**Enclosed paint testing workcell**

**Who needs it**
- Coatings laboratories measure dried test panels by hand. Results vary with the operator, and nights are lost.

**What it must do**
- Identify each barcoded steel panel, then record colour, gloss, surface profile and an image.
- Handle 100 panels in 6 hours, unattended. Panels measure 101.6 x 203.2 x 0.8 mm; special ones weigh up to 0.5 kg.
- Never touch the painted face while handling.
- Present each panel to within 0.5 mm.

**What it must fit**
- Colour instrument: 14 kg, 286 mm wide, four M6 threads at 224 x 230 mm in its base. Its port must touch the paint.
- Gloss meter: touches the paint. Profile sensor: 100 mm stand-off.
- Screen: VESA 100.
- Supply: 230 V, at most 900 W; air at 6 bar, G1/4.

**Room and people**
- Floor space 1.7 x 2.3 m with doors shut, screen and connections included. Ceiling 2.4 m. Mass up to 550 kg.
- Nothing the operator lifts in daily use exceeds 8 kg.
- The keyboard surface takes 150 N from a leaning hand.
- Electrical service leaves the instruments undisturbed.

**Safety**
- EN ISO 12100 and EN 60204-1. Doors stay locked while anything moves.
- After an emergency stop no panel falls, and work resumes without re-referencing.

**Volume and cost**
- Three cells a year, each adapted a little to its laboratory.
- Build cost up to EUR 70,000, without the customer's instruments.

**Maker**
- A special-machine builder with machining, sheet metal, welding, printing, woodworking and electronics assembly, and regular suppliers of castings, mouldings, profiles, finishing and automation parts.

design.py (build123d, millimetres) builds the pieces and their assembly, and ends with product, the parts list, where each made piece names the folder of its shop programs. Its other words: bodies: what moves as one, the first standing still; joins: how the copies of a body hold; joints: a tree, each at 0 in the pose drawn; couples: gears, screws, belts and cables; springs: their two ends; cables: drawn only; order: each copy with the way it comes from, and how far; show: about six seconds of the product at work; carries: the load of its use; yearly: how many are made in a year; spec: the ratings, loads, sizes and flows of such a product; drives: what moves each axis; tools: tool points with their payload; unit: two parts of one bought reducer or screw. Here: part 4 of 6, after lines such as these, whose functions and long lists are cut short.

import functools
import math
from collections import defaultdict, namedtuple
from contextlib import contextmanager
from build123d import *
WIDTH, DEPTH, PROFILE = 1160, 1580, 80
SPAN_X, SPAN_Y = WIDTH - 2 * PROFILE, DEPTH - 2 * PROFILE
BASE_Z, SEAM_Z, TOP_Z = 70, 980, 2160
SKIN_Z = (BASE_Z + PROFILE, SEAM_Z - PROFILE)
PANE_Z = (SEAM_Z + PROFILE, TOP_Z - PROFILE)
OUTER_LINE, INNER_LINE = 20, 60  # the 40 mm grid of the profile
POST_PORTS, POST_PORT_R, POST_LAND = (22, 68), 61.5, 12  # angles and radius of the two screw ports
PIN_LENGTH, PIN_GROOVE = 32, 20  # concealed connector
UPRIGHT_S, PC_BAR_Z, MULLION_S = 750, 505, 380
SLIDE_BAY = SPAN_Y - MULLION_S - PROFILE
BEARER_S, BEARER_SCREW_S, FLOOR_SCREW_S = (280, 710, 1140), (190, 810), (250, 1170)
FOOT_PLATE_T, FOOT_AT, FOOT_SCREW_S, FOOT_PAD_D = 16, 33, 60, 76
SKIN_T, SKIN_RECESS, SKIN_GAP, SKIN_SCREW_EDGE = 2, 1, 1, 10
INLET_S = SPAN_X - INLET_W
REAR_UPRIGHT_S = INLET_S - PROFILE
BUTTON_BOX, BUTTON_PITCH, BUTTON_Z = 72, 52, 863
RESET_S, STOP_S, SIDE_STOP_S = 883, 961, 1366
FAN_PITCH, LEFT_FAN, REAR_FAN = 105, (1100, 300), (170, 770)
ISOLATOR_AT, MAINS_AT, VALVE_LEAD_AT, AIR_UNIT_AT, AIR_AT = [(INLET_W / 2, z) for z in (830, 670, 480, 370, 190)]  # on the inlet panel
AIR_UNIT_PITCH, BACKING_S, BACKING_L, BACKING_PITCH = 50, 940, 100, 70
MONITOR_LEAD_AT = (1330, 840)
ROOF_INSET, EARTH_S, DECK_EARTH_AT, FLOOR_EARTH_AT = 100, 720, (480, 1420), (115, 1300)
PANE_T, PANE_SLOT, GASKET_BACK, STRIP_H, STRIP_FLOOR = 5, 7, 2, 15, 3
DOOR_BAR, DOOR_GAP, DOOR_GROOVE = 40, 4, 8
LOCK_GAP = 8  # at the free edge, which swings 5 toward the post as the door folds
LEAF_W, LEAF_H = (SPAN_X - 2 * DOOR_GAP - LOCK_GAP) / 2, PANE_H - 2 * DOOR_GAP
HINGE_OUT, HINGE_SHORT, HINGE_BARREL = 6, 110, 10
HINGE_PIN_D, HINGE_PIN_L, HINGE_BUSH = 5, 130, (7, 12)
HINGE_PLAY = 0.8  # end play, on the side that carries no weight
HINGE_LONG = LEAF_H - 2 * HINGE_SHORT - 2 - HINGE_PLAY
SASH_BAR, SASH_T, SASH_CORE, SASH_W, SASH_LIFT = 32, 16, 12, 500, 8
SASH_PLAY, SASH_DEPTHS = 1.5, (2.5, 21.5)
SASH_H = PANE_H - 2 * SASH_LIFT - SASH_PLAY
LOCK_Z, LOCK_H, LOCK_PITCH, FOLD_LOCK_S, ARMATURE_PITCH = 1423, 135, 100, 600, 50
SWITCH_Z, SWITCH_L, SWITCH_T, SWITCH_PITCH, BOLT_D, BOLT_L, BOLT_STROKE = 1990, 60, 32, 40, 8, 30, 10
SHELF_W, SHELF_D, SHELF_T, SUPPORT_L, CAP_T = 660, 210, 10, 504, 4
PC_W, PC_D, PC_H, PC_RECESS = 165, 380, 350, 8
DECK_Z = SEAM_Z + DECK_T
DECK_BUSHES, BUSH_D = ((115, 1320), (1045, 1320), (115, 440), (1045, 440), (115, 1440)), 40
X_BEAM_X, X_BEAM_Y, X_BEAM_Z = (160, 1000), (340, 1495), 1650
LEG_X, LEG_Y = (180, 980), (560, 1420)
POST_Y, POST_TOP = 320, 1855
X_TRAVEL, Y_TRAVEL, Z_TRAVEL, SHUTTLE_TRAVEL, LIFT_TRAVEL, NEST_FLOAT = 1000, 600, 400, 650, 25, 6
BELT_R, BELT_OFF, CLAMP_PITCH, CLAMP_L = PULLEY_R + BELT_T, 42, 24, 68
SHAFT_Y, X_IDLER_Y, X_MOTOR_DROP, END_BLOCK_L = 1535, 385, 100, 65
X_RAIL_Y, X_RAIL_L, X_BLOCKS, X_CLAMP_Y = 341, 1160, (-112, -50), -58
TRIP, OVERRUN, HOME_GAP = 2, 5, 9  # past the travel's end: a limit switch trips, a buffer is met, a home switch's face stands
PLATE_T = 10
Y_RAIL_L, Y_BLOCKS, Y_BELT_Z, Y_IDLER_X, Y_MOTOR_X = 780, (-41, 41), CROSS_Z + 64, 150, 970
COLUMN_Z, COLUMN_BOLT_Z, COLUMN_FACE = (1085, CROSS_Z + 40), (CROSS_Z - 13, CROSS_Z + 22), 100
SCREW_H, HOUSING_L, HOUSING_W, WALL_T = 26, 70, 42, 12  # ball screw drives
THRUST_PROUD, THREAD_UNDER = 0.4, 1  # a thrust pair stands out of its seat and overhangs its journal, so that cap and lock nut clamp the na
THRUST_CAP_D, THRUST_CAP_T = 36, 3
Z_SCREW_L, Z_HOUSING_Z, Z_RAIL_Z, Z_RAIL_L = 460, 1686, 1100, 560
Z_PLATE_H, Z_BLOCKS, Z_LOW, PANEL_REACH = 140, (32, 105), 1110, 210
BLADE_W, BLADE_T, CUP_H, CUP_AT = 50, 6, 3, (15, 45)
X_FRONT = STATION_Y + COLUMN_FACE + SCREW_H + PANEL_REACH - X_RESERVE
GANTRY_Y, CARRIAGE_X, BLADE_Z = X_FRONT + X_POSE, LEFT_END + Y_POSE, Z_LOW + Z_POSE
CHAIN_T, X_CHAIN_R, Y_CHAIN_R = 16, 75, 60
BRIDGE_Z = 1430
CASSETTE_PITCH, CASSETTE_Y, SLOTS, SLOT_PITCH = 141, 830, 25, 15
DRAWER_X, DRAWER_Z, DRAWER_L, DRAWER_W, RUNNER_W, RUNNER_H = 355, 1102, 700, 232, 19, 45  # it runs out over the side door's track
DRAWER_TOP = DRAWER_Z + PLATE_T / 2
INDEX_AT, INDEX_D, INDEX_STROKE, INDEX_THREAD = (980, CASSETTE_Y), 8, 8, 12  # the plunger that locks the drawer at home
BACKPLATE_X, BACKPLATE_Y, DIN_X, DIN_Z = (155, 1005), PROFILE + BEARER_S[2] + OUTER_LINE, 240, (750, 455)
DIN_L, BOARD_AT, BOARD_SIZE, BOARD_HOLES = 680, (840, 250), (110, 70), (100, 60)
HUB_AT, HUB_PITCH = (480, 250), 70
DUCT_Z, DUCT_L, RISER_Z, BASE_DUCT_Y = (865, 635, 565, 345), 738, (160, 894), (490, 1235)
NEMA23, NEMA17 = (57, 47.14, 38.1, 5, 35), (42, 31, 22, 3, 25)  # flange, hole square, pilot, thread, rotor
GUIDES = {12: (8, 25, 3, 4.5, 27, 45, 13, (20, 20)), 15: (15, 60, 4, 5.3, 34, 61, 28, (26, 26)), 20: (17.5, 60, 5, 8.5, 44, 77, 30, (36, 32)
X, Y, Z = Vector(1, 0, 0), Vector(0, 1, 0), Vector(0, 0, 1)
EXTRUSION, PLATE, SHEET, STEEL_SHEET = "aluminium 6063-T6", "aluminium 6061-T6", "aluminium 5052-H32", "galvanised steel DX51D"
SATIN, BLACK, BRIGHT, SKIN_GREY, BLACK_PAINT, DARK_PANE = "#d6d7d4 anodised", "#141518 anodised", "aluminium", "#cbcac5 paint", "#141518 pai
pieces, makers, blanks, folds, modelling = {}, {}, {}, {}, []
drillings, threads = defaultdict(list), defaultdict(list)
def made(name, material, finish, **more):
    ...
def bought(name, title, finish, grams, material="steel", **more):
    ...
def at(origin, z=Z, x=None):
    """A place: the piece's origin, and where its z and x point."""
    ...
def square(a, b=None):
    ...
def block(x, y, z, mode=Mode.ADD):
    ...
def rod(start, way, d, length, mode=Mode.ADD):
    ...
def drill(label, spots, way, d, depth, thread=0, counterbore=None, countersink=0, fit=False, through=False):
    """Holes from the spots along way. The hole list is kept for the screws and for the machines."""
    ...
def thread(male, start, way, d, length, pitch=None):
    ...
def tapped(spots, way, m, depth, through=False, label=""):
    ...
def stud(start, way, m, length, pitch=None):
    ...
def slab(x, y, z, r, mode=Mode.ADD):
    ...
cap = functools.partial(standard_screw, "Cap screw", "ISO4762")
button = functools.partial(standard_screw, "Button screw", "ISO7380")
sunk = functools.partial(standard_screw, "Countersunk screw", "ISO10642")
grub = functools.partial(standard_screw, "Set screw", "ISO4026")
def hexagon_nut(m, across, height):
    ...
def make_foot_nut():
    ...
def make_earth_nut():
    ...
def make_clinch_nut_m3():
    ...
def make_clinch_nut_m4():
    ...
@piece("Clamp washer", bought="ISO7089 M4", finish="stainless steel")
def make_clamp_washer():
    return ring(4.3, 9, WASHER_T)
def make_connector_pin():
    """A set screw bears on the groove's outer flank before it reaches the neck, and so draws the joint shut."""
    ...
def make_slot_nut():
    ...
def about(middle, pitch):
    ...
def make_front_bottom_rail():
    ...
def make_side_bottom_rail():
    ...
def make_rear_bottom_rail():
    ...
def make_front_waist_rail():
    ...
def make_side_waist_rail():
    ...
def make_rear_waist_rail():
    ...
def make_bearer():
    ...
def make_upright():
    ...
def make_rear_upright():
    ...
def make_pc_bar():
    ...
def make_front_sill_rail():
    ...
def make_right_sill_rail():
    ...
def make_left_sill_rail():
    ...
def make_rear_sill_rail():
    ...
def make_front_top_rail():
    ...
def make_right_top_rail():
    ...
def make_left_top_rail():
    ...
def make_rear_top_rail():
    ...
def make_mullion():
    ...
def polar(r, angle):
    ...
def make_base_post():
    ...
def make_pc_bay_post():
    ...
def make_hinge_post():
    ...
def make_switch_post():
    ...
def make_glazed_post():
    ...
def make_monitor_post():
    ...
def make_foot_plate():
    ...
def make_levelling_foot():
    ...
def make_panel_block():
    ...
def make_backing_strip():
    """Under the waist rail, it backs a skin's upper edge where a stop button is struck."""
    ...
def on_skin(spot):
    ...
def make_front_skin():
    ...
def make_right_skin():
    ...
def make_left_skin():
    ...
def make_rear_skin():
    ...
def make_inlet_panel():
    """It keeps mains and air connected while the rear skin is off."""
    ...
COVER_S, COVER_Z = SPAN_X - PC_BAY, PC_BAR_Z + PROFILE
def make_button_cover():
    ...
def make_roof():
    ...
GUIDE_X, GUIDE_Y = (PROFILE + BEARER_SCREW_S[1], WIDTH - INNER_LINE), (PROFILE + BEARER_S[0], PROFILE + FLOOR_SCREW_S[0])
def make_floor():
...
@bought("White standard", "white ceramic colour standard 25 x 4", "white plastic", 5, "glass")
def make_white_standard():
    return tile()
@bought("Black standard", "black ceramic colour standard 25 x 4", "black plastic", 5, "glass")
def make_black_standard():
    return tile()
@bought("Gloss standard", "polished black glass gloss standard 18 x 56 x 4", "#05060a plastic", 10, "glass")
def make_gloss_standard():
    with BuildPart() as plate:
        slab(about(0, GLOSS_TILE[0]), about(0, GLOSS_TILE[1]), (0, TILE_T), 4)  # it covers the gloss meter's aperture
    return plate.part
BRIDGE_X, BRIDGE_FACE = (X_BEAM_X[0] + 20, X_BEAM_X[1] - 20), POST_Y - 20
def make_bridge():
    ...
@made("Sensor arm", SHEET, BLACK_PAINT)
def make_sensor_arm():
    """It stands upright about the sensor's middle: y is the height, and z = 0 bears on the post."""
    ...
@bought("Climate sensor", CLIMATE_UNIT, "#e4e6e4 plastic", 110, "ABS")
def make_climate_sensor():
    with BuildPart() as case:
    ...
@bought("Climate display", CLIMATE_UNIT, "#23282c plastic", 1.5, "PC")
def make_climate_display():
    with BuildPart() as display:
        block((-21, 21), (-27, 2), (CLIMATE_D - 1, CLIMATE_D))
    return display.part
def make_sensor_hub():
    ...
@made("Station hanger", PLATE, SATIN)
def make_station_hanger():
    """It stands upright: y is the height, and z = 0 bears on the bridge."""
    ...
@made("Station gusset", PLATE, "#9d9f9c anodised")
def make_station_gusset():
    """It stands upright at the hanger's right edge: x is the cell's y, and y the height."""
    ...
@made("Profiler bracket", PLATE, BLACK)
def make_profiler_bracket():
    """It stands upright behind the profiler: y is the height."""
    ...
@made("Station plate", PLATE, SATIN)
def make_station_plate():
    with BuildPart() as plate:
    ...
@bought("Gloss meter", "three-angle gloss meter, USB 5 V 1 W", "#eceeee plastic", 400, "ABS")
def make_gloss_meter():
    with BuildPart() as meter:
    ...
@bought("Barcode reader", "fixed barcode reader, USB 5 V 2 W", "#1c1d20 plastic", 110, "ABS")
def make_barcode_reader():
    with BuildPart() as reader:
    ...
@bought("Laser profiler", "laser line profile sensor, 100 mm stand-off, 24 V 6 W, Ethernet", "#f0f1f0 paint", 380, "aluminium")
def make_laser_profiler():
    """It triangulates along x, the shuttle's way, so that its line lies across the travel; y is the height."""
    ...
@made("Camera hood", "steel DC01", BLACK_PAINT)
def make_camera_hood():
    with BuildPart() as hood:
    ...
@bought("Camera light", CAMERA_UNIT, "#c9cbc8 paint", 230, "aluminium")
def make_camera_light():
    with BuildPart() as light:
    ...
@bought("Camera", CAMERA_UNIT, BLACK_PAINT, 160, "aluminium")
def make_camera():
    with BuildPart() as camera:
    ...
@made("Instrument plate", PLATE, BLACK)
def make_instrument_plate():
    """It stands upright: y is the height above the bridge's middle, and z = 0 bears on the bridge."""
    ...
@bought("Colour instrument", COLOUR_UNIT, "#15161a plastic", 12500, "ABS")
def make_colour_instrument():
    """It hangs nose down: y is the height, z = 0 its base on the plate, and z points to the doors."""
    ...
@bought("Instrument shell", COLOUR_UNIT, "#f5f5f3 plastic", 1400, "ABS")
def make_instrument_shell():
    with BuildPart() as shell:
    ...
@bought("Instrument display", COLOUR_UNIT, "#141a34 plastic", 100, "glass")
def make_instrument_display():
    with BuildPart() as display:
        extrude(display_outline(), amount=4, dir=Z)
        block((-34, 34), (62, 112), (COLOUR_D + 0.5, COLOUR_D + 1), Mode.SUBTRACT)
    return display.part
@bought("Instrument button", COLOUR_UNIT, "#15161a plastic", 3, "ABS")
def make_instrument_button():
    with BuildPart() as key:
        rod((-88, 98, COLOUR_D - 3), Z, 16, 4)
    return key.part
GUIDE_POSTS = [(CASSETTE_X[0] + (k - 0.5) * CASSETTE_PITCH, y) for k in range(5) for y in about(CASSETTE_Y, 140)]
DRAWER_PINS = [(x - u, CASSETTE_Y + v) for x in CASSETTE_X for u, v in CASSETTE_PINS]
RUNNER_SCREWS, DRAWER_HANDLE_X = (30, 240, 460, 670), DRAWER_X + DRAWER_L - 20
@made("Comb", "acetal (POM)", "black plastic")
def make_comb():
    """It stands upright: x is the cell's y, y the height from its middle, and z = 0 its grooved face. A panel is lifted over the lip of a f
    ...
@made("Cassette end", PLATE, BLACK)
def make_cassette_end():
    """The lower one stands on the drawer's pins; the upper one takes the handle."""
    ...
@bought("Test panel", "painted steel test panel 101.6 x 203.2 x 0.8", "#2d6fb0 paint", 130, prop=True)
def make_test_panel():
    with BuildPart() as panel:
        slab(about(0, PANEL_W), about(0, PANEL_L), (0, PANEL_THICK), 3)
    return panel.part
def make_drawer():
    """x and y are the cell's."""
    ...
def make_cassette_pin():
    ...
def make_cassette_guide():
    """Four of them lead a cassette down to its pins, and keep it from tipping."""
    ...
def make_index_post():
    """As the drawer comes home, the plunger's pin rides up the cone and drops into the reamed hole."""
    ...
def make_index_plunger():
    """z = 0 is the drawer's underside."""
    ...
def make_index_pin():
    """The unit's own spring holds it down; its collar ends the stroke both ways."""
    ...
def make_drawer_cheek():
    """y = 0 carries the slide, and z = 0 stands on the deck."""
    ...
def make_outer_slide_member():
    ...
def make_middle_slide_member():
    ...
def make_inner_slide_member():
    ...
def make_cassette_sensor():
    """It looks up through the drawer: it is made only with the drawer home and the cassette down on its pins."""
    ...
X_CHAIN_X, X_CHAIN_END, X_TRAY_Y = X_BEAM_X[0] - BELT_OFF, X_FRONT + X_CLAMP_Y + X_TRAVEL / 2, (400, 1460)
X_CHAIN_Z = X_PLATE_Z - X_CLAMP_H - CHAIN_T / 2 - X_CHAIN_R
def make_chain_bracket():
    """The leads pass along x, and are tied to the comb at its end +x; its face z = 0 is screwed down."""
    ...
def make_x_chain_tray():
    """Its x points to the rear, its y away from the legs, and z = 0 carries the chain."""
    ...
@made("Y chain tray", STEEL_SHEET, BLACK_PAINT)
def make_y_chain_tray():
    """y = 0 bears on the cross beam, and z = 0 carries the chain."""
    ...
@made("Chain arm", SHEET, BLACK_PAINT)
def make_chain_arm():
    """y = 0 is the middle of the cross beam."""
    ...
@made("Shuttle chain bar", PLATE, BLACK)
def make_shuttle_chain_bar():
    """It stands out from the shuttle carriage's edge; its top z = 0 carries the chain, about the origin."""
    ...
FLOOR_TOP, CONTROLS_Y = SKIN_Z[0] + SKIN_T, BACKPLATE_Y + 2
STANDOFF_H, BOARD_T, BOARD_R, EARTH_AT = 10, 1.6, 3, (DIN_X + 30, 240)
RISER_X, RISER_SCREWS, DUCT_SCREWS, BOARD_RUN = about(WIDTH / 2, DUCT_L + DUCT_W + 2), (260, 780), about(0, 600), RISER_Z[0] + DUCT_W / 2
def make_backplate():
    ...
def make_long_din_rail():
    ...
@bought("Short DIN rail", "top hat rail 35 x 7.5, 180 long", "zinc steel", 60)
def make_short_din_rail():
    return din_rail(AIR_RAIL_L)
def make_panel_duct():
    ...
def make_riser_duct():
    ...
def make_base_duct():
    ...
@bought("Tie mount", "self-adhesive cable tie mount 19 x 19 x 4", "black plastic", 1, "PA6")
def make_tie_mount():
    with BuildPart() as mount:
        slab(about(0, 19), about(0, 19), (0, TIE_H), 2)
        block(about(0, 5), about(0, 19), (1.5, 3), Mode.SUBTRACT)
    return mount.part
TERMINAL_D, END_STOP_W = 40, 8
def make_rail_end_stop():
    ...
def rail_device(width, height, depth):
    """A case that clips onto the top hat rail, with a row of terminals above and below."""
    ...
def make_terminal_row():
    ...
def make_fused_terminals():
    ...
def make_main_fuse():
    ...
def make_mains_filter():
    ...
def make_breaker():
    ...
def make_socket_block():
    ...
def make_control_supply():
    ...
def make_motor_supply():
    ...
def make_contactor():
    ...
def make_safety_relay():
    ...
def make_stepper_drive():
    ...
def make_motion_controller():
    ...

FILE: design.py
@bought("Network switch", "five-port Ethernet switch 24 V 3 W", "#2f3338 paint", 190)
def make_network_switch():
    return rail_device(30, 115, 80)


AIR_OUTLET, DUMP_PLUG = (30, -20, 22), (30, 38, 37)


@bought("Air service unit", "lockable shut-off valve, filter regulator with gauge and drain, dump valve and pressure switch, G1/4, 6 bar, 24 V", "#c9ccd0 paint", 520, "aluminium")
def make_air_service_unit():
    """It hangs outside on the inlet panel: y is the height, and the works' air comes in at its end -x."""
    with BuildPart() as unit:
        slab((-42, 42), (-20, 20), (0, 44), 3)
        for x, y, d, length in ((0, -20, 34, 75), (0, -20, 8, 87), (0, 20, 28, 40), (-30, 20, 22, 22)):  # bowl, drain, regulator, shut-off
            rod((x, y, 22), Y * (y / abs(y)), d, length)
        rod((0, 0, 44), Z, 38, 14)
        block(about(DUMP_PLUG[0], 20), (20, 50), (7, DUMP_PLUG[2]))
        rod((-42, 0, 22), X, 11.8, 12, Mode.SUBTRACT)
        tapped([(x, 0, 0) for x in about(0, AIR_UNIT_PITCH)], Z, 5, 10)
    return unit.part


@bought("Valve block", "two 5/2 solenoid valves on a manifold, 24 V 1 W", "#d8dadc paint", 260, "aluminium")
def make_valve_block():
    return rail_device(60, 90, 65)


@bought("Ejector", "vacuum ejector with check valve, blow-off valve and vacuum switch, 0.85 bar, 24 V", "#2b2d31 plastic", 110, "PBT-GF30")
def make_ejector():
    return rail_device(24, 100, 80)


DEVICE_ROWS = (
    (make_terminal_row, make_main_fuse, make_mains_filter, make_breaker, make_breaker, make_socket_block, make_control_supply, make_motor_supply, make_contactor, make_contactor),
    (make_safety_relay, make_fused_terminals, make_network_switch, make_motion_controller, make_stepper_drive, make_stepper_drive, make_stepper_drive, make_stepper_drive),
)
DEVICE_GAPS = (END_STOP_W, 28)
STOPPED_AFTER = (make_socket_block, make_control_supply, make_motor_supply)  # the heavy supplies stand between end stops


LUG_T, LUG_L = 1, 20


def earth_lug(m):
    """Its barrel points along +y."""
    with BuildPart() as lug:
        rod((0, 0, 0), Z, 2 * m + 1, LUG_T)
        block((-2.5, 2.5), (0, LUG_L), (0, LUG_T))
        rod((0, LUG_L, 2.8), -Y, 5, 10)
        drill("stud", [(0, 0, LUG_T)], -Z, m + 0.3, LUG_T)
    return lug.part


@bought("Plate earth lug", "toothed earth ring lug M4 for 2.5 mm2", "nickel", 2, "brass")
def make_plate_earth_lug():
    return earth_lug(4)


@bought("Frame earth lug", "toothed earth ring lug M6 for 2.5 mm2", "nickel", 3, "brass")
def make_frame_earth_lug():
    return earth_lug(6)


STUD_FLANGE = 1


@bought("Earth stud", "earthing weld stud M4 x 8 with 12 mm flange, aluminium", BRIGHT, 0.5, SHEET)
def make_earth_stud():
    with BuildPart() as part:
        rod((0, 0, 0), Z, 12, STUD_FLANGE)
        stud((0, 0, STUD_FLANGE), Z, 4, 7)
    return part.part


@bought("Standoff", "hexagon standoff M3 x 10, male and female", "nickel", 2, "brass")
def make_standoff():
    with BuildPart() as part:
        with BuildSketch():
            RegularPolygon(2.75, 6, major_radius=False)
        extrude(amount=STANDOFF_H)
        stud((0, 0, 0), -Z, 3, 5)
        tapped([(0, 0, STANDOFF_H)], -Z, 3, 7)
    return part.part


@made("Driver board", "FR4", "#1d6b3a plastic")
def make_driver_board():
    with BuildPart() as board:
        slab(about(0, BOARD_SIZE[0]), about(0, BOARD_SIZE[1]), (0, BOARD_T), BOARD_R)
        drill("standoffs", [(*p, BOARD_T) for p in square(*BOARD_HOLES)], -Z, 3.2, BOARD_T, through=True)
    return board.part


@bought("Fan", "filter fan 120 mm, 24 V 4 W, with finger guard and plug", "black plastic", 260, "PBT-GF30")
def make_fan():
    with BuildPart() as fan:
        slab((-60, 60), (-60, 60), (-38, 0), 6)
        rod((0, 0, 0), -Z, 114, 38, Mode.SUBTRACT)
        rod((0, 0, -4), -Z, 44, 34)
        with PolarLocations(36, 7):
            with Locations(Location((0, 0, -19), (40, 0, 0))):
                Box(34, 28, 1.5)
        with PolarLocations(39, 4, 45):
            with Locations((0, 0, -36.5)):
                Box(42, 5, 3)
        tapped([(*p, 0) for p in square(FAN_PITCH)], -Z, 4, 10)
    return fan.part


def bulkhead(bore):
    with BuildPart() as fitting:
        with BuildSketch():
            RegularPolygon(12, 6, major_radius=False)
        extrude(amount=6)
        rod((0, 0, 6), Z, 22, 18)
        stud((0, 0, 0), -Z, 20, 12, 1.5)
        rod((0, 0, -12), Z, bore, 36, Mode.SUBTRACT)
    return fitting.part


@bought("Mains gland", "cable gland M20 with strain relief", "#8b8f94 plastic", 12, "PA6 V0")
def make_mains_gland():
    return bulkhead(9)


@bought("Valve lead gland", "cable gland M20 with strain relief, for 6 to 10 mm", "#8b8f94 plastic", 12, "PA6 V0")
def make_valve_lead_gland():
    return bulkhead(7)


@bought("Air inlet", "bulkhead air fitting M20 for 8 mm tube", "nickel", 45, "brass")
def make_air_inlet():
    return bulkhead(8)


@bought("Bulkhead nut", "gland lock nut M20 x 1.5", "nickel", 8, "brass")
def make_bulkhead_nut():
    thread(False, (0, 0, 0), Z, 20, 5, 1.5)
    return hexagon_nut(20, 26, 5)


# ======== Putting it together ========

Copy = namedtuple("Copy", "name piece place")
places, bodies, joins, slot_parts = defaultdict(list), {"frame": []}, [], defaultdict(list)
step_lists, body_stack = [[]], ["frame"]


def point(place, p):
    return (place * Pos(p)).position


def direction(place, v):
    return point(place, v) - place.position


def listed(v):
    return [round(c, 4) + 0.0 for c in Vector(v)]


def enter(make, place, body=None):
    places[make.piece].append(place)
    copy = Copy(f"{make.piece}-{len(places[make.piece])}", make.piece, place)
    bodies.setdefault(body or body_stack[-1], []).append(copy.name)
    make()
    return copy


def numbered(name, k=1):
    return Copy(f"{name}-{k}", name, places[name][k - 1])


def step(names, way=None, travel=0, **more):
    step_lists[-1].append({"put": names, **({"from": listed(way), "travel": travel} if way is not None else {}), **more})


def put(make, place, way=None, travel=50, **more):
    """One copy, which comes from way."""
    copy = enter(make, place)
    step([copy.name], way, travel, **more)
    return copy


def put_all(make, where, way, travel=50):
    copies = [enter(make, place) for place in where]
    step([c.name for c in copies], way, travel)
    return copies


def put_unit(parts, way=None, travel=50, **more):
    """The parts of one bought unit, each as (piece, place) or (piece, place, body)."""
    copies = [enter(*part) for part in parts]
    step([c.name for c in copies], way, travel, **more)
    return copies


def join(a, b, how):
    joins.append([a.name, b.name, how])


@contextmanager
def aside(name, way=None, travel=0, **more):
    """What is put inside is built on a bench, and then comes from way as one."""
    step_lists.append([])
    yield
    steps = step_lists.pop()
    step_lists[-1].append({"group": name, "steps": steps})
    step(["@" + name], way, travel, **more)


@contextmanager
def moving(body):
    body_stack.append(body)
    yield
    body_stack.pop()


def holes_of(copy, label):
    return [(point(copy.place, h.at), direction(copy.place, h.way), h) for h in drillings[copy.piece] if h.label == label]


def by_way(items):
    ways = defaultdict(list)
    for place, way in items:
        ways[tuple(listed(way))].append(place)
    return ways.items()


def fasten(copies, label, screw, nuts_in=None, sunk_by=0, approach=None):
    """A screw into each hole of that label; with nuts_in, a slot nut under each in that profile. approach gives the moves that bring a screw before its hole."""
    found = [hole for copy in (copies if isinstance(copies, list) else [copies]) for hole in holes_of(copy, label)]
    length = screw.length
    deepest = max(h.counterbore[1] if h.counterbore else sunk_by for _, _, h in found)
    screws = []
    for way, where in by_way((at(p + w * (h.counterbore[1] if h.counterbore else sunk_by), -w), -w) for p, w, h in found):
        if approach:
            screws += [put(screw, place, path=[listed(move) for move in (Vector(way) * (length + 8), *approach(place.position))]) for place in where]
        else:
            screws += put_all(screw, where, Vector(way), length + deepest + 3)
    for p, w, _ in found if nuts_in else ():
        slot_nut(nuts_in, p, w)
    return screws

def slot_nut(host, p, way):
    """A nut in the slot of host that a screw at p meets along way."""
    box, home = makers[host.piece]().bounding_box(), host.place.inverse()
    p, way = point(home, p), direction(home, way)
    face = Vector(p.X, *[(low if w > 0.5 else high if w < -0.5 else v) for v, w, low, high in list(zip(p, way, box.min, box.max))[1:]])
    return in_slot(host, make_slot_nut, host.place * at(face, -way, X))


def in_slot(host, make, place):
    """Nuts and nut bars slide in from the profile's end +x as soon as the profile is in place."""
    copy = enter(make, place, next(body for body, names in bodies.items() if host.name in names))
    start = point(host.place.inverse() * place, (make().bounding_box().min.X, 0, 0)).X
    slot_parts[host.name].append({"put": [copy.name], "from": listed(direction(host.place, X)), "travel": round(makers[host.piece]().bounding_box().max.X - start + 5)})
    return copy


def with_slot_parts(steps):
    order = []
    for s in steps:
        order.append({**s, "steps": with_slot_parts(s["steps"])} if "group" in s else s)
        for name in s.get("put", ()):
            order += sorted(slot_parts[name], key=lambda part: -part["travel"])
    return order


def pins(copies, label):
    for way, where in by_way((at(p, -w), -w) for copy in copies for p, w, _ in holes_of(copy, label)):
        put_all(make_connector_pin, where, Vector(way), 15)


def tighten(members, label="connector", approach=None):
    fasten(members, label, grub(8, 16), sunk_by=0.5, approach=approach)


FRONT, RIGHT, REAR, LEFT = WALLS = [Pos(x, y, 0) * Rot(0, 0, turn) for x, y, turn in ((PROFILE, 0, 0), (WIDTH, PROFILE, 90), (WIDTH - PROFILE, DEPTH, 180), (0, DEPTH - PROFILE, 270))]


def corner(wall, z):
    """The post at which this wall starts."""
    return wall * Pos(0, PROFILE, z) * Rot(0, 0, 180)


def standing(wall, s, z):
    return wall * at((s + PROFILE, 0, z), -X, Z)


def edge(side, u, v):
    """A place on one side of an opening, with z pointing into it."""
    return at((u, 0, v), *{"bottom": (Z, X), "top": (-Z, -X), "left": (X, -Z), "right": (-X, Z)}[side])


def flat_on(wall, s, depth, z):
    return wall * at((s, depth, z), -Y, X)


def ladder(wall, lower, upper, z, upright=None, s=0):
    """Two rails, and the upright between them."""
    rails = [put(lower, wall * Pos(0, 0, z[0]))]
    if not upright:
        return rails + [put(upper, wall * Pos(0, 0, z[1] - PROFILE), Z)]
    pins(rails, "upright")
    bar = put(upright, standing(wall, s, z[0] + PROFILE), Z)
    with aside(upper.piece.lower(), Z, 50):
        rails.append(put(upper, wall * Pos(0, 0, z[1] - PROFILE)))
        pins(rails[1:], "upright")
    tighten(bar)
    return rails + [bar]


def side_wall(wall, following, rails, start, end, z):
    """The posts go onto the ends of a side wall's rails, and get the pins for the rails across."""
    posts = []
    for make, place, label, way in ((start, corner(wall, z), "start", -1), (end, corner(following, z), "end", 1)):
        with aside(f"{make.piece.lower()} {len(places[make.piece]) + 1}", direction(wall, X * way), 50):
            posts.append(put(make, place))
            pins(posts[-1:], label)
    tighten(rails[:2])
    pins(posts[:1], "end")
    pins(posts[1:], "start")
    return posts


def build_base():
    base = (BASE_Z, SEAM_Z)

    def base_side(wall, following, make):
        start = put(make, corner(wall, BASE_Z))
        pins([start], "start")
        rails = put_all(make_side_bottom_rail, [wall * Pos(0, 0, BASE_Z)], direction(wall, X)) + put_all(make_side_waist_rail, [wall * Pos(0, 0, SKIN_Z[1])], direction(wall, X))
        with aside(f"base post {len(places['Base post']) + 1}", direction(wall, X), 50):
            end = put(make_base_post, corner(following, BASE_Z))
            pins([end], "end")
        tighten(rails)
        pins([start], "end")
        pins([end], "start")
        pins(rails, "bearer")

    base_side(LEFT, FRONT, make_base_post)
    with aside("base front", X, 50):
        front = ladder(FRONT, make_front_bottom_rail, make_front_waist_rail, base, make_upright, UPRIGHT_S)
        pins(front[2:], "bar")
        front[2] = put(make_pc_bar, FRONT * Pos(COVER_S, 0, PC_BAR_Z), X)
    with aside("base rear", X, 50):
        across = ladder(REAR, make_rear_bottom_rail, make_rear_waist_rail, base, make_rear_upright, REAR_UPRIGHT_S)[:2]
    across += put_all(make_bearer, [Pos(PROFILE, PROFILE + s - INNER_LINE, z) for z, row in ((BASE_Z, BEARER_S[::2]), (SKIN_Z[1], BEARER_S)) for s in row], X)
    with aside("base right", X, 50):
        base_side(RIGHT, REAR, make_pc_bay_post)
    tighten(front + across)
    for wall, s in ((FRONT, BACKING_S), (RIGHT, SIDE_STOP_S)):
        fasten(put(make_backing_strip, wall * edge("top", s, SKIN_Z[1]), -Z, 20), "frame", sunk(4, 12))
    plates = put_all(make_foot_plate, [corner(wall, BASE_Z - FOOT_PLATE_T) for wall in WALLS], -Z, 20)
    fasten(plates, "frame", sunk(8, 30))
    for k, wall in enumerate(WALLS):
        with aside(f"foot {k + 1}", -Z, 45):
            put(make_levelling_foot, corner(wall, 0) * Pos(FOOT_AT, FOOT_AT, 0))
            put(make_foot_nut, corner(wall, BASE_Z - FOOT_PLATE_T - 8) * Pos(FOOT_AT, FOOT_AT, 0), Z, 50)

    with aside("floor", path=[[0, 0, 5], [WIDTH, 0, 0]]):
        floor = put(make_floor, Pos(0, 0, SKIN_Z[0]))
        earth_stud(floor, Pos(*FLOOR_EARTH_AT, FLOOR_TOP))
    fasten(floor, "frame", button(8, 16))


def from_side(p):
    """A screw comes in through the base's open side."""
    return [-Z * 150, X * math.copysign(200, p.X - WIDTH / 2)]


def build_hood():
    """It is lowered over the legs once the deck lies on the open base."""
    hood = (SEAM_Z, TOP_Z)
    with aside("hood frame", Z, POST_TOP - SEAM_Z + PIN_LENGTH + 20):
        left = ladder(LEFT, make_left_sill_rail, make_left_top_rail, hood)
        side_wall(LEFT, FRONT, left, make_glazed_post, make_monitor_post, SEAM_Z)
        across = [put(make, wall * Pos(0, 0, z), X) for make, wall, z in ((make_front_sill_rail, FRONT, SEAM_Z), (make_front_top_rail, FRONT, PANE_Z[1]), (make_rear_sill_rail, REAR, SEAM_Z), (make_rear_top_rail, REAR, PANE_Z[1]))]
        with aside("hood right", X, 50):
            right = ladder(RIGHT, make_right_sill_rail, make_right_top_rail, hood, make_mullion, MULLION_S)
            side_wall(RIGHT, REAR, right, make_hinge_post, make_switch_post, SEAM_Z)
        tighten(across)
        pins([left[0], right[0]], "tie")
    waist = [numbered("Side waist rail", k) for k in (1, 2)]
    tighten(waist, "tie", from_side)
    fasten(waist, "hood", cap(8, 30), approach=from_side)


def glazing(sheet, place, travel):
    """The pane gets its gasket, and goes down into its groove."""
    with aside(f"{sheet.piece.lower()} {len(places[sheet.piece]) + 1}", Z, travel):
        put(sheet, place)
        put(makers[sheet.piece.replace("pane", "gasket")], place, in_place="wound")  # a channel off the roll, pressed onto the pane's edge all round


def from_roof(wall):
    """A screw comes down inside a wall before the roof is on, clear of the gantry's beams."""
    def approach(p):
        s, depth, _ = point(wall.inverse(), p)
        return [direction(wall, Y) * (PROFILE + 6 - depth), *[X * math.copysign(200, WIDTH / 2 - p.X)] * (wall is REAR and round(s) in (PROFILE, SPAN_X - PROFILE)), Z * (TOP_Z + 20 - p.Z)]
    return approach


def glaze(wall, width, strip, sheet):
    middle = width / 2
    with aside(f"window {len(places['Upright glazing strip']) // 2 + 1}", direction(wall, -Y), 50):
        strips = [put(strip, wall * edge("bottom", middle, PANE_Z[0]))]
        glazing(sheet, flat_on(wall, middle, PANE_DEPTH + PANE_T, PANE_Z[0] + STRIP_FLOOR), 20)
        for make, place in ((make_upright_glazing_strip, edge("left", 0, LEAF_MID_Z)), (make_upright_glazing_strip, edge("right", width, LEAF_MID_Z)), (strip, edge("top", middle, PANE_Z[1]))):
            strips.append(put(make, wall * place, direction(wall * place, -Z), 20))
    fasten(strips, "frame", button(5, 10), approach=from_roof(wall))


def leaf(place, width, height, bar, bottom, top, left, right, sheet, pane_depth, screw):
    """A glazed frame; place is its lower left outer corner."""
    rails = [put(bottom, place * edge("bottom", width / 2, 0))]
    stiles = [put(make, place * edge(side, s, height / 2), Z, 20) for make, side, s in ((left, "left", 0), (right, "right", width))]
    fasten(rails, "stiles", screw)
    glazing(sheet, flat_on(place, width / 2, pane_depth + PANE_T, bar - DOOR_GROOVE), round(height))
    rails.append(put(top, place * edge("top", width / 2, height), Z, 20))
    fasten(rails[1], "stiles", screw)
    return rails, stiles


def handle(stile, screw):
    (a, out, hole), (b, _, _) = holes_of(stile, "handle")
    put(make_handle, at((a + b) / 2 + out * hole.depth, out, Z), out, 20)
    fasten(stile, "handle", screw)


def small_buffer(host):
    (p, way, _), = holes_of(host, "buffer")
    put(make_small_buffer, at(p, -way), -way, 12)


def door_magnet(member, spaced=False):
    (a, way, _), (b, _, _) = holes_of(member, "magnet")
    place = at((a + b) / 2, -way, direction(member.place, X))
    if spaced:
        small_buffer(put(make_magnet_spacer, place, -way, 20))
    fasten(put(make_door_magnet, place * Pos(0, 0, MAGNET_SPACER_H * spaced), -way, 20), "door", sunk(4, 30 if spaced else 12))


def armature(member):
    (a, way, _), (b, _, _) = holes_of(member, "armature")
    fasten(put(make_lock_armature, at((a + b) / 2, -way, direction(member.place, X)), -way, 20), "door", sunk(4, 12))


LEAF_Z = PANE_Z[0] + DOOR_GAP
DOOR_AXIS, FOLD_AXIS = Vector(WIDTH - PROFILE - DOOR_GAP / 2, -HINGE_OUT, LEAF_Z), Vector(PROFILE + LOCK_GAP + LEAF_W + DOOR_GAP / 2, DOOR_BAR + HINGE_OUT, LEAF_Z)


def hinge_leaves(axis, inward, side, short):
    """The two short leaves bear on one side of the gap, the long one on the other."""
    starts, length = ((0, LEAF_H - HINGE_SHORT), HINGE_SHORT) if short else ((HINGE_SHORT + 1 + HINGE_PLAY * (axis is FOLD_AXIS),), HINGE_LONG)
    up = side.cross(inward)
    kinds = (make_first_hinge_leaf, make_last_hinge_leaf)[::round(up.Z)] if short else (make_long_hinge_leaf,)
    leaves = []
    for make, z in zip(kinds, starts):
        place = at(axis + Z * (z + length * (up.Z < 0)), up, side)
        bushes = [] if short else [(make_hinge_bush, place), (make_hinge_bush, place * at((0, 0, length), -Z))]
        leaves.append(put_unit([(make, place), *bushes], -side, 20)[0])
    fasten(leaves, "leaf", sunk(4, 12))


def hinge_pins(axis):
    for end, way in ((axis, Z), (axis + Z * LEAF_H, -Z)):
        put(make_hinge_pin, at(end, way), -way, HINGE_PIN_L + 5)


def build_doors():
    glaze(RIGHT, MULLION_S, make_short_glazing_strip, make_narrow_pane)
    glaze(LEFT, SPAN_Y, make_long_glazing_strip, make_wide_pane)
    glaze(REAR, SPAN_X, make_rear_glazing_strip, make_rear_pane)

    start = SPAN_Y - SLIDE_BAY
    for place, bolt in ((RIGHT * edge("left", start, SWITCH_Z), "outer bolt"), (RIGHT * edge("right", SPAN_Y, SWITCH_Z), "inner bolt")):
        fasten(put_unit([(make_door_switch, place), (make_door_bolt, place, bolt)], direction(place, Z), 20)[0], "frame", cap(5, 30))
    for place in (FRONT * edge("left", 0, LOCK_Z), FRONT * edge("top", FOLD_LOCK_S, PANE_Z[1])):
        fasten(put(make_guard_lock, place, direction(place, Z), 20), "frame", cap(5, 40))

    with aside("side doors", X, 90):
        tracks = [put(make_track, RIGHT * edge("bottom", start + SLIDE_BAY / 2, PANE_Z[0]))]
        for body, s, depth, sides in (("outer sash", start, SASH_DEPTHS[0], (make_handle_stile, make_sash_stile)), ("inner sash", SPAN_Y - SASH_W, SASH_DEPTHS[1], (make_sash_stile, make_magnet_stile))):
            with moving(body), aside(body, Z, 30):
                rails, stiles = leaf(RIGHT * Pos(s, depth, PANE_Z[0] + SASH_LIFT), SASH_W, SASH_H, SASH_BAR, make_sash_rail, make_sash_rail, *sides, make_sash_pane, (SASH_T - PANE_T) / 2, cap(5, 30))
                for rail, way in zip(rails, (Z, -Z)):
                    for glide in put_all(make_glide, [at(p, way) for p, _, _ in holes_of(rail, "stiles")], -way, 10):
                        join(glide, rail, "snap")
                if make_handle_stile in sides:
                    handle(stiles[0], sunk(5, 25))
                    door_magnet(stiles[0], spaced=True)
                else:
                    door_magnet(stiles[1])
        tracks.append(put(make_track, RIGHT * edge("top", start + SLIDE_BAY / 2, PANE_Z[1]), Z, 30))
    fasten(tracks, "frame", button(5, 16), approach=from_roof(RIGHT))

    hinge_leaves(DOOR_AXIS, Y, X, short=True)
    with aside("front door", path=[[0.5 - DOOR_GAP, 0, 0], [0, -120, 0]]):
        with moving("right leaf"):
            rails, _ = leaf(FRONT * Pos(LOCK_GAP + LEAF_W + DOOR_GAP, 0, LEAF_Z), LEAF_W, LEAF_H, DOOR_BAR, make_door_rail, make_magnet_rail, make_hinge_stile, make_hinge_stile, make_door_pane, PANE_DEPTH, cap(6, 40))
            armature(rails[1])
            hinge_leaves(DOOR_AXIS, Y, -X, short=False)
            hinge_leaves(FOLD_AXIS, -Y, X, short=False)
        with moving("left leaf"), aside("left leaf", -X, 60):
            _, stiles = leaf(FRONT * Pos(LOCK_GAP, 0, LEAF_Z), LEAF_W, LEAF_H, DOOR_BAR, make_door_rail, make_door_rail, make_lock_stile, make_fold_stile, make_door_pane, PANE_DEPTH, cap(6, 40))
            for bar in stiles:
                handle(bar, sunk(5, 50))
            armature(stiles[0])
            hinge_leaves(FOLD_AXIS, -Y, -X, short=True)
        with moving("left leaf"):
            hinge_pins(FOLD_AXIS)
    hinge_pins(DOOR_AXIS)
    fasten(put(make_roof, Pos(0, 0, TOP_Z), Z), "frame", button(5, 10))


def operator(skin, s, z, contacts, plate, knob):
    place = skin.place * Pos(s, z, 0)
    put(contacts, place, direction(place, -Z), 20)
    lid = put_unit([(plate, place * Pos(0, 0, SKIN_T)), (knob, place * Pos(0, 0, SKIN_T))], direction(place, Z), 20)[0]
    fasten(lid, "housing", cap(4, 25))


sheet_lugs = {}


def earth_stud(sheet, place):
    """Welded to the sheet's inside before it is coated."""
    inward = direction(place, Z)
    join(put(make_earth_stud, place, inward, 10), sheet, "weld")
    sheet_lugs[sheet.piece] = put(make_plate_earth_lug, place * Pos(0, 0, STUD_FLANGE), inward, 12)
    put(make_earth_nut, place * Pos(0, 0, STUD_FLANGE + LUG_T), inward, 12)


def hang_skin(wall, make, s, z, fit_out=None):
    """A block goes under each of the skin's screws, on the nearest edge of its opening."""
    size, blocks = make().bounding_box().max, []
    for h in (h.at for h in drillings[make.piece] if h.label == "blocks"):
        u, v, e = s + h.X, z + h.Y, SKIN_SCREW_EDGE
        place = wall * (edge("left", u - e, v) if h.X == e else edge("bottom", u, v - e) if h.Y == e else edge("right", u + e, v) if h.X > size.X - e else edge("top", u, v + e))
        blocks.append(place)
    fasten(put_all(make_panel_block, blocks, direction(wall, -Y), 40), "frame", cap(5, 20))
    with aside(make.piece.lower(), direction(wall, -Y), 90):
        skin = put(make, flat_on(wall, s, SKIN_RECESS + SKIN_T, z))
        earth_stud(skin, skin.place * at((size.X / 2, size.Y / 2, 0), -Z, -X))
        if fit_out:
            fit_out(skin)
    fasten(skin, "blocks", button(5, 8))


def build_outside():
    with aside("shelf", -Y, 50):
        place = at((WIDTH / 2, 0, SEAM_Z), -X, -Z)
        support = put(make_shelf_support, place)
        fasten([put(make_support_cap, place * Pos(0, 0, SUPPORT_L / 2), -X, 20), put(make_support_cap, place * at((0, 0, -SUPPORT_L / 2), -Z, Y), X, 20)], "support", button(8, 16))
        shelf = put(make_shelf, Pos(WIDTH / 2, 0, SEAM_Z), Z, 20)
        fasten(shelf, "support", sunk(5, 16))
        join(put(make_shelf_bush, at(holes_of(shelf, "lead")[0][0], -Z), Z, 20), shelf, "snap")
    waist = numbered("Front waist rail")
    fasten(waist, "support", cap(6, 90), approach=lambda p: (-Z * 300, -Y * 500))
    join(put(make_lead_sleeve, at(holes_of(waist, "lead")[0][0] + Y * 3, -Y), path=[[0, 100, 0], [0, 0, -300], [0, -500, 0]]), waist, "glue")
    pc = put(make_pc, Pos(PC_X, PC_RECESS, FLOOR_TOP), -Y, PC_D + 20)
    fasten(put_all(make_pc_guide, [Pos(x, y, FLOOR_TOP) * Rot(0, 0, turn) * Pos(-15, 0, 0) for x, y, turn in zip(GUIDE_X, GUIDE_Y, (-90, 90))], Y, 60), "floor", button(8, 16), approach=lambda p: [X * WIDTH * (1 if p.X > PC_X else -1)])
    join(pc, numbered("Floor"), "rests")

    def buttons(skin):
        operator(skin, RESET_S - COVER_S, BUTTON_Z - COVER_Z, make_reset_contacts, make_reset_plate, make_reset_button)
        operator(skin, STOP_S - COVER_S, BUTTON_Z - COVER_Z, make_stop_contacts, make_stop_plate, make_stop_button)

    hang_skin(FRONT, make_button_cover, COVER_S, COVER_Z, buttons)
    hang_skin(FRONT, make_front_skin, 0, SKIN_Z[0])
    hang_skin(RIGHT, make_right_skin, 0, SKIN_Z[0], lambda skin: operator(skin, SIDE_STOP_S, BUTTON_Z - SKIN_Z[0], make_stop_contacts, make_stop_plate, make_stop_button))
    hang_skin(LEFT, make_left_skin, 0, SKIN_Z[0], fit_left_skin)
    hang_skin(REAR, make_inlet_panel, INLET_S, SKIN_Z[0], fit_inlet_panel)
    hang_skin(REAR, make_rear_skin, 0, SKIN_Z[0], lambda skin: fan(skin, REAR_FAN))

    top = SEAM_Z + SHELF_T
    join(put(make_keyboard, Pos(256, -160, top), Z), shelf, "rests")
    mat = put(make_mouse_mat, Pos(718, -186, top), Z)
    join(mat, shelf, "rests")
    join(put(make_mouse, Pos(790, -112, top + 1) * Rot(0, 0, -12), Z), mat, "rests")
    arm = put(make_monitor_arm, MONITOR, Vector(polar(1, 180 + POST_PORTS[0])), 40)
    fasten(arm, "post", cap(6, 25))
    put_unit([(make_monitor, MONITOR), (make_monitor_screen, MONITOR)], direction(MONITOR, -Y), 20)
    fasten(arm, "monitor", cap(4, 12))


def fan(skin, spot):
    place = skin.place * Pos(*on_skin(spot)[:2], 0)
    put(make_fan, place, direction(place, -Z), 20)
    fasten(skin, "fan", button(4, 10))


def fit_left_skin(skin):
    fan(skin, LEFT_FAN)
    put(make_grommet, skin.place * Pos(*on_skin(MONITOR_LEAD_AT)[:2], SKIN_T / 2), -X, 25)


def fit_inlet_panel(skin):
    operator(skin, *on_skin(ISOLATOR_AT)[:2], make_isolator_contacts, make_isolator_plate, make_isolator_knob)
    for make, spot in ((make_mains_gland, MAINS_AT), (make_valve_lead_gland, VALVE_LEAD_AT), (make_air_inlet, AIR_AT)):
        put(make, skin.place * Pos(on_skin(spot)), Y, 20)
        put(make_bulkhead_nut, skin.place * Pos(on_skin(spot)) * Pos(0, 0, -SKIN_T - 5), -Y, 15)
    put(make_air_service_unit, skin.place * Pos(on_skin(AIR_UNIT_AT)), Y, 20)
    fasten(skin, "air", button(5, 10))


def earth(host, lug, screw, barrel):
    (p, way, _), = holes_of(host, "earth")
    fasten(put(lug, at(p, -way, way.cross(barrel)), -way, 10), "stud", screw)


def end_stop(rail, x, length):
    join(put(make_rail_end_stop, rail.place * Pos(x + END_STOP_W / 2, 0, 0), direction(rail.place, X), round(length - x + 5)), rail, "clamp")


devices = {}


def device_row(make_rail, place, screw, row, gap):
    out, length, x = direction(place, Z), make_rail().bounding_box().size.X, 15
    rail = put(make_rail, place, out, 20)
    fasten(rail, "plate", screw)
    end_stop(rail, x - END_STOP_W, length)
    for k, make in enumerate(row):
        width = make().bounding_box().size.X
        device = put(make, place * Pos(x + width / 2, 0, 0), out, 20)
        join(device, rail, "snap")
        devices[device.name] = device
        if make in STOPPED_AFTER or len(row) == k + 1:
            end_stop(rail, x + width, length)
        x += width + gap


def build_controls():
    with aside("controls", path=[[0, 45, 0], [0, 0, TOP_Z]]):
        plate = put(make_backplate, Pos(BACKPLATE_X[0], BACKPLATE_Y, FLOOR_TOP))
        for make, labels in ((make_clinch_nut_m4, ("rails", "earth")), (make_clinch_nut_m3, ("board",))):
            for nut in put_all(make, [at(p + way * hole.depth, way) for label in labels for p, way, hole in holes_of(plate, label)], -Y, 10):
                join(nut, plate, "press")
        for row, z, gap in zip(DEVICE_ROWS, DIN_Z, DEVICE_GAPS):
            device_row(make_long_din_rail, at((DIN_X, CONTROLS_Y, z), Y, X), button(4, 6), row, gap)
        ducts = put_all(make_panel_duct, [at((WIDTH / 2, CONTROLS_Y, z), Y, X) for z in DUCT_Z], Y, 20) + put_all(make_riser_duct, [at((x, CONTROLS_Y, 0), Y, Z) for x in RISER_X], Y, 70)
        fasten(ducts, "plate", button(4, 8))
        board = at((BOARD_AT[0], CONTROLS_Y, BOARD_AT[1]), Y, -X)
        put_all(make_standoff, [board * Pos(*p, 0) for p in square(*BOARD_HOLES)], Y, 10)
        fasten(put(make_driver_board, board * Pos(0, 0, STANDOFF_H), Y, 20), "standoffs", cap(3, 6))
        fasten(put(make_sensor_hub, at((HUB_AT[0], CONTROLS_Y, HUB_AT[1]), Y, X), Y, 20), "plate", cap(4, 20))
        earth(plate, make_plate_earth_lug, cap(4, 6), Z)
    fasten(plate, "bearers", button(8, 16))
    fasten(put_all(make_base_duct, [at((x, 0, SKIN_Z[1]), -Z, Y) for x, _ in DECK_BUSHES[:2]], -Z, 20), "plate", button(4, 10))
    earth(numbered("Rear waist rail"), make_frame_earth_lug, cap(6, 12), -Z)


def guide(host, rail, bar, place, screw):
    """A rail on a slot, screwed to its nut bar."""
    in_slot(host, bar, place)
    copy = put(rail, place, direction(place, Z), 25)
    fasten(copy, "bar", screw)
    return copy


def slide_on(make, rail, stations, end):
    """Blocks go onto their rail from its start (end = -1) or from its end."""
    length = makers[rail.piece]().bounding_box().max.X
    for s in sorted(stations, key=lambda s: end * s):
        put(make, rail.place * Pos(s, 0, 0), direction(rail.place, X * end), round((length - s if end > 0 else s) + 42))


def bearing(inner, outer, place, way, turning, housing):
    rings = put_unit([(inner, place, turning), (outer, place)], way, 25)
    join(rings[1], housing, "press")
    return rings[0]


def limit_switch(host, place, make=make_limit_switch):
    fasten(put(make, place, direction(place, Z), 20), "slot", cap(6, 25), nuts_in=host)


def buffer(host, p, way):
    put(make_buffer, at(p, way), way, 15)
    slot_nut(host, Vector(p), -way)


def fixed_pulley(make, bore, place, way, travel):
    wheel = put(make, place, way, travel)
    fasten(wheel, "shaft", grub(4, 6, locked=True), sunk_by=12.5 - bore / 2 + 0.5 - 6)
    return wheel


def idler(place, turning, screw, nuts_in=None):
    sleeve = put_unit([(make_idler_sleeve, place), (make_idler, place, turning)], direction(place, Z), 20)[0]
    fasten(sleeve, "axle", screw, nuts_in)


def screw_drive(host, place, length, screw, nut, nut_place, bracket, bracket_place, motor, rotor, turning, carriage):
    """Housing, thrust pair, screw, coupling, motor and tail block on one slot."""
    along, axis = direction(place, X), place * Pos(0, 0, SCREW_H)
    up_axis = axis * at((0, 0, 0), X, Z)
    housing = put(make_screw_housing, place, direction(place, Z), 20)
    fasten(housing, "slot", button(6, 16), nuts_in=host)
    rings = [bearing(make_thrust_bearing_inner_ring, make_thrust_bearing_outer_ring, up_axis * Pos(0, 0, x - THRUST_PROUD), -along, turning, housing) for x in (THRUST_BEARING[2], 0)]
    lid = put(make_bearing_cap, axis * at((-THRUST_PROUD, 0, 0), -X, Y), -along, 10)
    fasten(lid, "housing", cap(3, 10))
    join(put(make_buffer_ring, axis * at((-THRUST_PROUD - THRUST_CAP_T, 0, 0), -X, Y), -along, 10), lid, "glue")
    tail_place = place * Pos(-length - 2, 0, 0)
    with aside(turning, -along, 55):
        with moving(carriage):
            spindle, ball_nut = put_unit([(screw, axis * Pos(-THRUST_PROUD, 0, 0), turning), (nut, nut_place)])
            holder = put(bracket, bracket_place, direction(nut_place, -X), length + 60)
            fasten(ball_nut, "bracket", cap(4, 20))
        # The tail goes on at the bench: the screw's bare drive end stands on the anvil, and a sleeve through the block bears on the inner ring.
        with aside(f"{turning} tail", -along, 20):
            tail = put(make_tail_block, tail_place)
            inner = bearing(make_tail_bearing_inner_ring, make_tail_bearing_outer_ring, tail_place * at((-TAIL_BEARING[2], 0, SCREW_H), X, Z), along, turning, tail)
            join(put(make_buffer_ring, tail_place * at((0, 0, SCREW_H), X, Z), along, 10), tail, "glue")
        join(inner, spindle, "press")  # a push fit, in which the screw can grow
    with moving(turning):
        put(make_bearing_lock_nut, up_axis * Pos(0, 0, 2 * THRUST_BEARING[2] - THRUST_PROUD), along, 60)
        coupling = put(make_coupling, axis * Pos(28, 0, 0), along, 50)
        fasten(coupling, "screw", grub(4, 6, locked=True), sunk_by=1)
    flange = axis * at((HOUSING_L, 0, 0), -X, Z)
    put_unit([(motor, flange), (rotor, flange, turning)], along, 30)
    with moving(turning):
        fasten(coupling, "motor", grub(4, 6, locked=True), sunk_by=1.5)
    put_all(cap(3, 12), [axis * at((HOUSING_L - MOTOR_WALL, *p), -X) for p in square(NEMA17[1])], -along, HOUSING_L + 10)
    fasten(tail, "slot", button(6, 16), nuts_in=host)
    return holder


def build_structure():
    with aside("deck", Z, 50):
        deck = put(make_deck, Pos(0, 0, SEAM_Z))
        put(make_chain_bracket, at((SHUTTLE_CHAIN_END, SHUTTLE_CHAIN_Y, DECK_Z), Z, -X), Z, 20)
        fasten(deck, "chain", cap(4, 25))
        for bush in put_all(make_cable_bush, [at((*p, DECK_Z), -Z) for p in DECK_BUSHES], Z, 20):
            join(bush, deck, "snap")
        earth(deck, make_frame_earth_lug, cap(6, 12), -X)
        legs = put_all(make_gantry_leg, [at((*p, DECK_Z), X, Z) for p in LEGS], Z, 20)
        posts = put_all(make_bridge_post, [at((*p, DECK_Z), -X, Z) for p in POSTS], Z, 20)
        fasten(deck, "legs", sunk(8, 30))
        put(make_index_post, Pos(*INDEX_AT, DECK_Z), Z, 20)
        fasten(deck, "index", cap(8, 30))
        with aside("bridge", Y, 60):
            bridge = put(make_bridge, Pos(BRIDGE_X[0], POST_Y, BRIDGE_Z))
        fasten([put(make_bridge_washer_plate, at((x + 20 * out.X, POST_Y, BRIDGE_Z), out, Z), out, 20) for x, out in zip(X_BEAM_X, (-X, X))], "bridge", cap(8, 60))
    fasten(deck, "bearers", sunk(8, 30))
    return legs, posts, bridge


RUNNERS = {"front runner": -1, "rear runner": 1}

def build_drawer():
    fasten(put_all(make_cassette_sensor, [Pos(*p, DECK_Z) for p in SIGHTS], Z, 20), "deck", cap(4, 25))
    with aside("drawer", Z, 50):
        with moving("drawer"):
            plate = put(make_drawer, Pos(0, 0, DRAWER_TOP - PLATE_T))
            for pin in put_all(make_cassette_pin, [Pos(*p, DRAWER_TOP) for p in DRAWER_PINS], Z, 15):
                join(pin, plate, "press")
            put_all(make_cassette_guide, [Pos(*p, DRAWER_TOP) for p in GUIDE_POSTS], Z, 20)
            fasten(plate, "posts", button(8, 25))
            put(make_handle, at((DRAWER_HANDLE_X, CASSETTE_Y, DRAWER_TOP), Z, Y), Z, 20)
            fasten(plate, "handle", cap(5, 20))
            plunger = plate.place * Pos(*INDEX_AT, 0)
            put_unit([(make_index_plunger, plunger), (make_index_pin, plunger, "index pin")], Z, 25)
        cheeks = []
        for runner, side in RUNNERS.items():
            y = CASSETTE_Y + side * CHEEK_OFF
            place = at((DRAWER_X, y, DRAWER_Z), -Z * side, X)
            inner = put_unit([(make_inner_slide_member, place, "drawer"), (make_middle_slide_member, place, runner), (make_outer_slide_member, place)], Y * side, 20)[0]
            with moving("drawer"):
                for p, way, hole in holes_of(inner, "drawer"):
                    put(cap(4, 16), at(p + way * hole.counterbore[1], -way), -way, 35)
            cheeks.append(put(make_drawer_cheek, at((DRAWER_X + DRAWER_L * (side > 0), y, DECK_Z), Z, -X * side), Y * side, 20))
        fasten(cheeks, "slide", button(5, 6, locked=True))
    fasten(cheeks, "deck", button(6, 12))
    return plate


def shaft_bearing(shaft, place, way):
    """Only its inner ring, which turns under the belts' pull, is tight."""
    join(put_unit([(make_shaft_bearing_inner_ring, place, "cross shaft"), (make_shaft_bearing_outer_ring, place)], way, 60)[0], shaft, "press")


def build_x_axis(legs, posts):
    """Beams, rails, idlers, cross shaft and motor."""
    rails = []
    for x, inward, post in zip(X_BEAM_X, (X, -X), posts):
        with aside(f"x beam {len(rails) + 1}", path=[[0, 0, 10], [0, X_BEAM_L + 100, 0]]):
            beam = put(make_x_beam, at((x, X_BEAM_Y[0], X_BEAM_Z), Z, Y))
            track = at((x, X_RAIL_Y, X_BEAM_TOP), Z, Y)
            side = at((x + 20 * inward.X, X_IDLER_Y, X_BEAM_Z), inward, Y)
            fasten(put(make_idler_plate, side, inward, 20), "slots", cap(6, 12), nuts_in=beam)
            idler(side * Pos(0, 0, PLATE_T - SLEEVE[0]), "left idler" if inward.X > 0 else "right idler", cap(6, 35, locked=True))
            if inward.X < 0:
                for y in about(X_FRONT + X_CLAMP_Y + X_TRAVEL / 2, X_TRAVEL + FLAG_L + 2 * TRIP):
                    limit_switch(beam, at((x + 20, y, X_BEAM_Z - 20), X, Z))
        fasten(beam, "legs", cap(8, 80))
        fasten(post, "beam", cap(8, 45))
        put(make_x_nut_bar, track, Y, X_BEAM_L)
        rails.append(put(make_x_rail, track, Z, 25))
        fasten(rails[-1], "bar", cap(4, 20))
        with moving("cross beam"):
            slide_on(make_guide_block_15, rails[-1], [GANTRY_Y + y - X_RAIL_Y for y in X_BLOCKS], 1)
        buffer(post, (x, X_BEAM_Y[0], X_PLATE_Z + PLATE_T - 2), Y)

    with aside("cross shaft", Y, 120):
        with moving("cross shaft"):
            shaft = put(make_cross_shaft, Pos(WIDTH / 2, SHAFT_Y, X_BEAM_Z))
            for x, hub in zip(X_BELT_X, (X, -X)):
                fixed_pulley(make_shaft_pulley, SEAT_D, at((x, SHAFT_Y, X_BEAM_Z), hub, Z), -hub, 125)
        left, right = [at((x, SHAFT_Y, X_BEAM_Z), -X) for x in BEARING_FACES]
        shaft_bearing(shaft, left, -X)
        ends = [put(make, Pos(x, X_BEAM_Y[1], X_BEAM_Z), out, 85) for x, out, make in zip(X_BEAM_X, (-X, X), (make_left_end_block, make_right_end_block))]
        shaft_bearing(shaft, right, X)
        fasten(put(make_shaft_bearing_cap, at(right.position, X), X, 45), "block", button(4, 10))
        with moving("cross shaft"):
            fixed_pulley(make_drive_pulley, SHAFT_BEARING[0], at((MOTOR_BELT_X, SHAFT_Y, X_BEAM_Z), -X, Z), X, 35)
    fasten(ends, "beam", cap(8, 70))
    for x, inward in zip(X_BEAM_X, (X, -X)):
        stop = put(make_x_stop, at((x, X_STOP_Y, X_BEAM_Z + END_BLOCK_TOP), Z, inward), Z, 20)
        fasten(stop, "block", cap(6, 30))
        put(make_buffer, at(point(stop.place, (BELT_OFF, 0, X_STOP_H / 2)) - Y * X_STOP_L / 2, -Y), -Y, 15)
    flange = at((X_MOTOR_X, SHAFT_Y, X_BEAM_Z - X_MOTOR_DROP), X, -Y)
    with aside("x motor", Y, 220):
        plate = put(make_x_motor_plate, flange * Rot(0, 0, 180))
        put_unit([(make_x_motor, flange), (make_x_rotor, flange, "x rotor")], -X, 40)
        fasten(plate, "motor", cap(5, 16))
        with moving("x rotor"):
            fixed_pulley(make_motor_pulley, X_MOTOR_SIZE[2], at((MOTOR_BELT_X, SHAFT_Y, X_BEAM_Z - X_MOTOR_DROP), -X, -Y), X, 30)
    fasten(plate, "slots", button(6, 16), nuts_in=legs[3])
    put(make_motor_belt, at((MOTOR_BELT_X, SHAFT_Y, X_BEAM_Z), X, -Z), in_place="wound")  # slipped over both pulleys with the motor raised
    for x in X_BELT_X:
        put(make_x_belt, at((x, X_IDLER_Y, X_BEAM_Z), X, Y), in_place="threaded")
    with aside("x chain tray", -X, 12):
        floor = X_CHAIN_Z - X_CHAIN_R - CHAIN_T / 2
        tray = put(make_x_chain_tray, at((LEG_X[0] - 40, X_TRAY_Y[0], floor), Z, Y))
        put(make_chain_bracket, at((X_CHAIN_X, X_CHAIN_END, floor), Z, Y), Z, 20)
        fasten(tray, "chain", button(4, 12))
    fasten(tray, "slots", button(6, 12))
    for leg, (p, w, _) in zip(legs, holes_of(tray, "slots")):
        slot_nut(leg, p, w)


COLUMN = Pos(CARRIAGE_X, GANTRY_Y - COLUMN_FACE, 0)


def build_z_unit():
    """The Y carriage with the column, the ball screw and the gripper."""
    face = at((CARRIAGE_X, GANTRY_Y - 20, Y_RAIL_Z), -Y, X)
    put_all(make_guide_block_20, [face * Pos(x, 0, 0) for x in Y_BLOCKS], None)
    plate = put(make_y_carriage, face * Pos(0, 0, GUIDES[20][6]), -Y, 20)
    fasten(plate, "blocks", cap(5, 10))
    column = put(make_z_column, COLUMN * at((0, 20, COLUMN_Z[0]), -Y, Z), -Y, 20)
    fasten(column, "carriage", cap(6, 35))
    rail = guide(column, make_z_rail, make_z_nut_bar, COLUMN * at((Z_RAIL_X, 0, Z_RAIL_Z), -Y, Z), cap(4, 20))
    limit_switch(column, COLUMN * at((Z_RAIL_X, 0, Z_LOW + Z_TRAVEL + Z_PLATE_H + WALL_T + HOME_GAP + SENSOR_REACH), -Y, -Z))
    bracket_z = BLADE_Z + Z_PLATE_H
    bracket = screw_drive(column, COLUMN * at((Z_SCREW_X, 0, Z_HOUSING_Z), -Y, Z), Z_SCREW_L, make_z_screw, make_z_nut, COLUMN * at((Z_SCREW_X, -SCREW_H, bracket_z + WALL_T), -Y, Z), make_z_nut_bracket, COLUMN * Pos(0, 0, bracket_z), make_z_motor, make_z_rotor, "z screw", "z carriage")
    with moving("z carriage"):
        slide_on(make_guide_block_15, rail, [BLADE_Z + z - Z_RAIL_Z for z in Z_BLOCKS], -1)
        with aside("z carriage", -Y, 30):
            carriage = put(make_z_carriage, COLUMN * at((Z_RAIL_X, Z_PLATE_Y, BLADE_Z), -Y, X))
            for pin in put_all(make_blade_dowel, [COLUMN * Pos(*p, BLADE_Z - BLADE_T + 1) for p in BLADE_DOWELS], -Z, 20):
                join(pin, carriage, "press")
        fasten(carriage, "blocks", cap(4, 12))
        fasten(bracket, "carriage", cap(5, 14))
        tie_mounts(carriage, -Y, [point(COLUMN, HOSE_TIE)])
        with aside("gripper", -Z, 10):
            blade = put(make_gripper_blade, COLUMN * Pos(0, 0, BLADE_Z))
            join(put(make_blade_cover, blade.place * Pos(0, 0, -BLADE_T), -Z, 10), blade, "glue")
            cups = put_all(make_suction_cup, [Pos(p) for p, _, _ in holes_of(blade, "cups")], Z, 10)
            put(make_vacuum_fitting, blade.place * Pos(*VACUUM_PORT, 0), Z, 10)
        fasten(blade, "carriage", cap(5, 14))
    return plate, cups
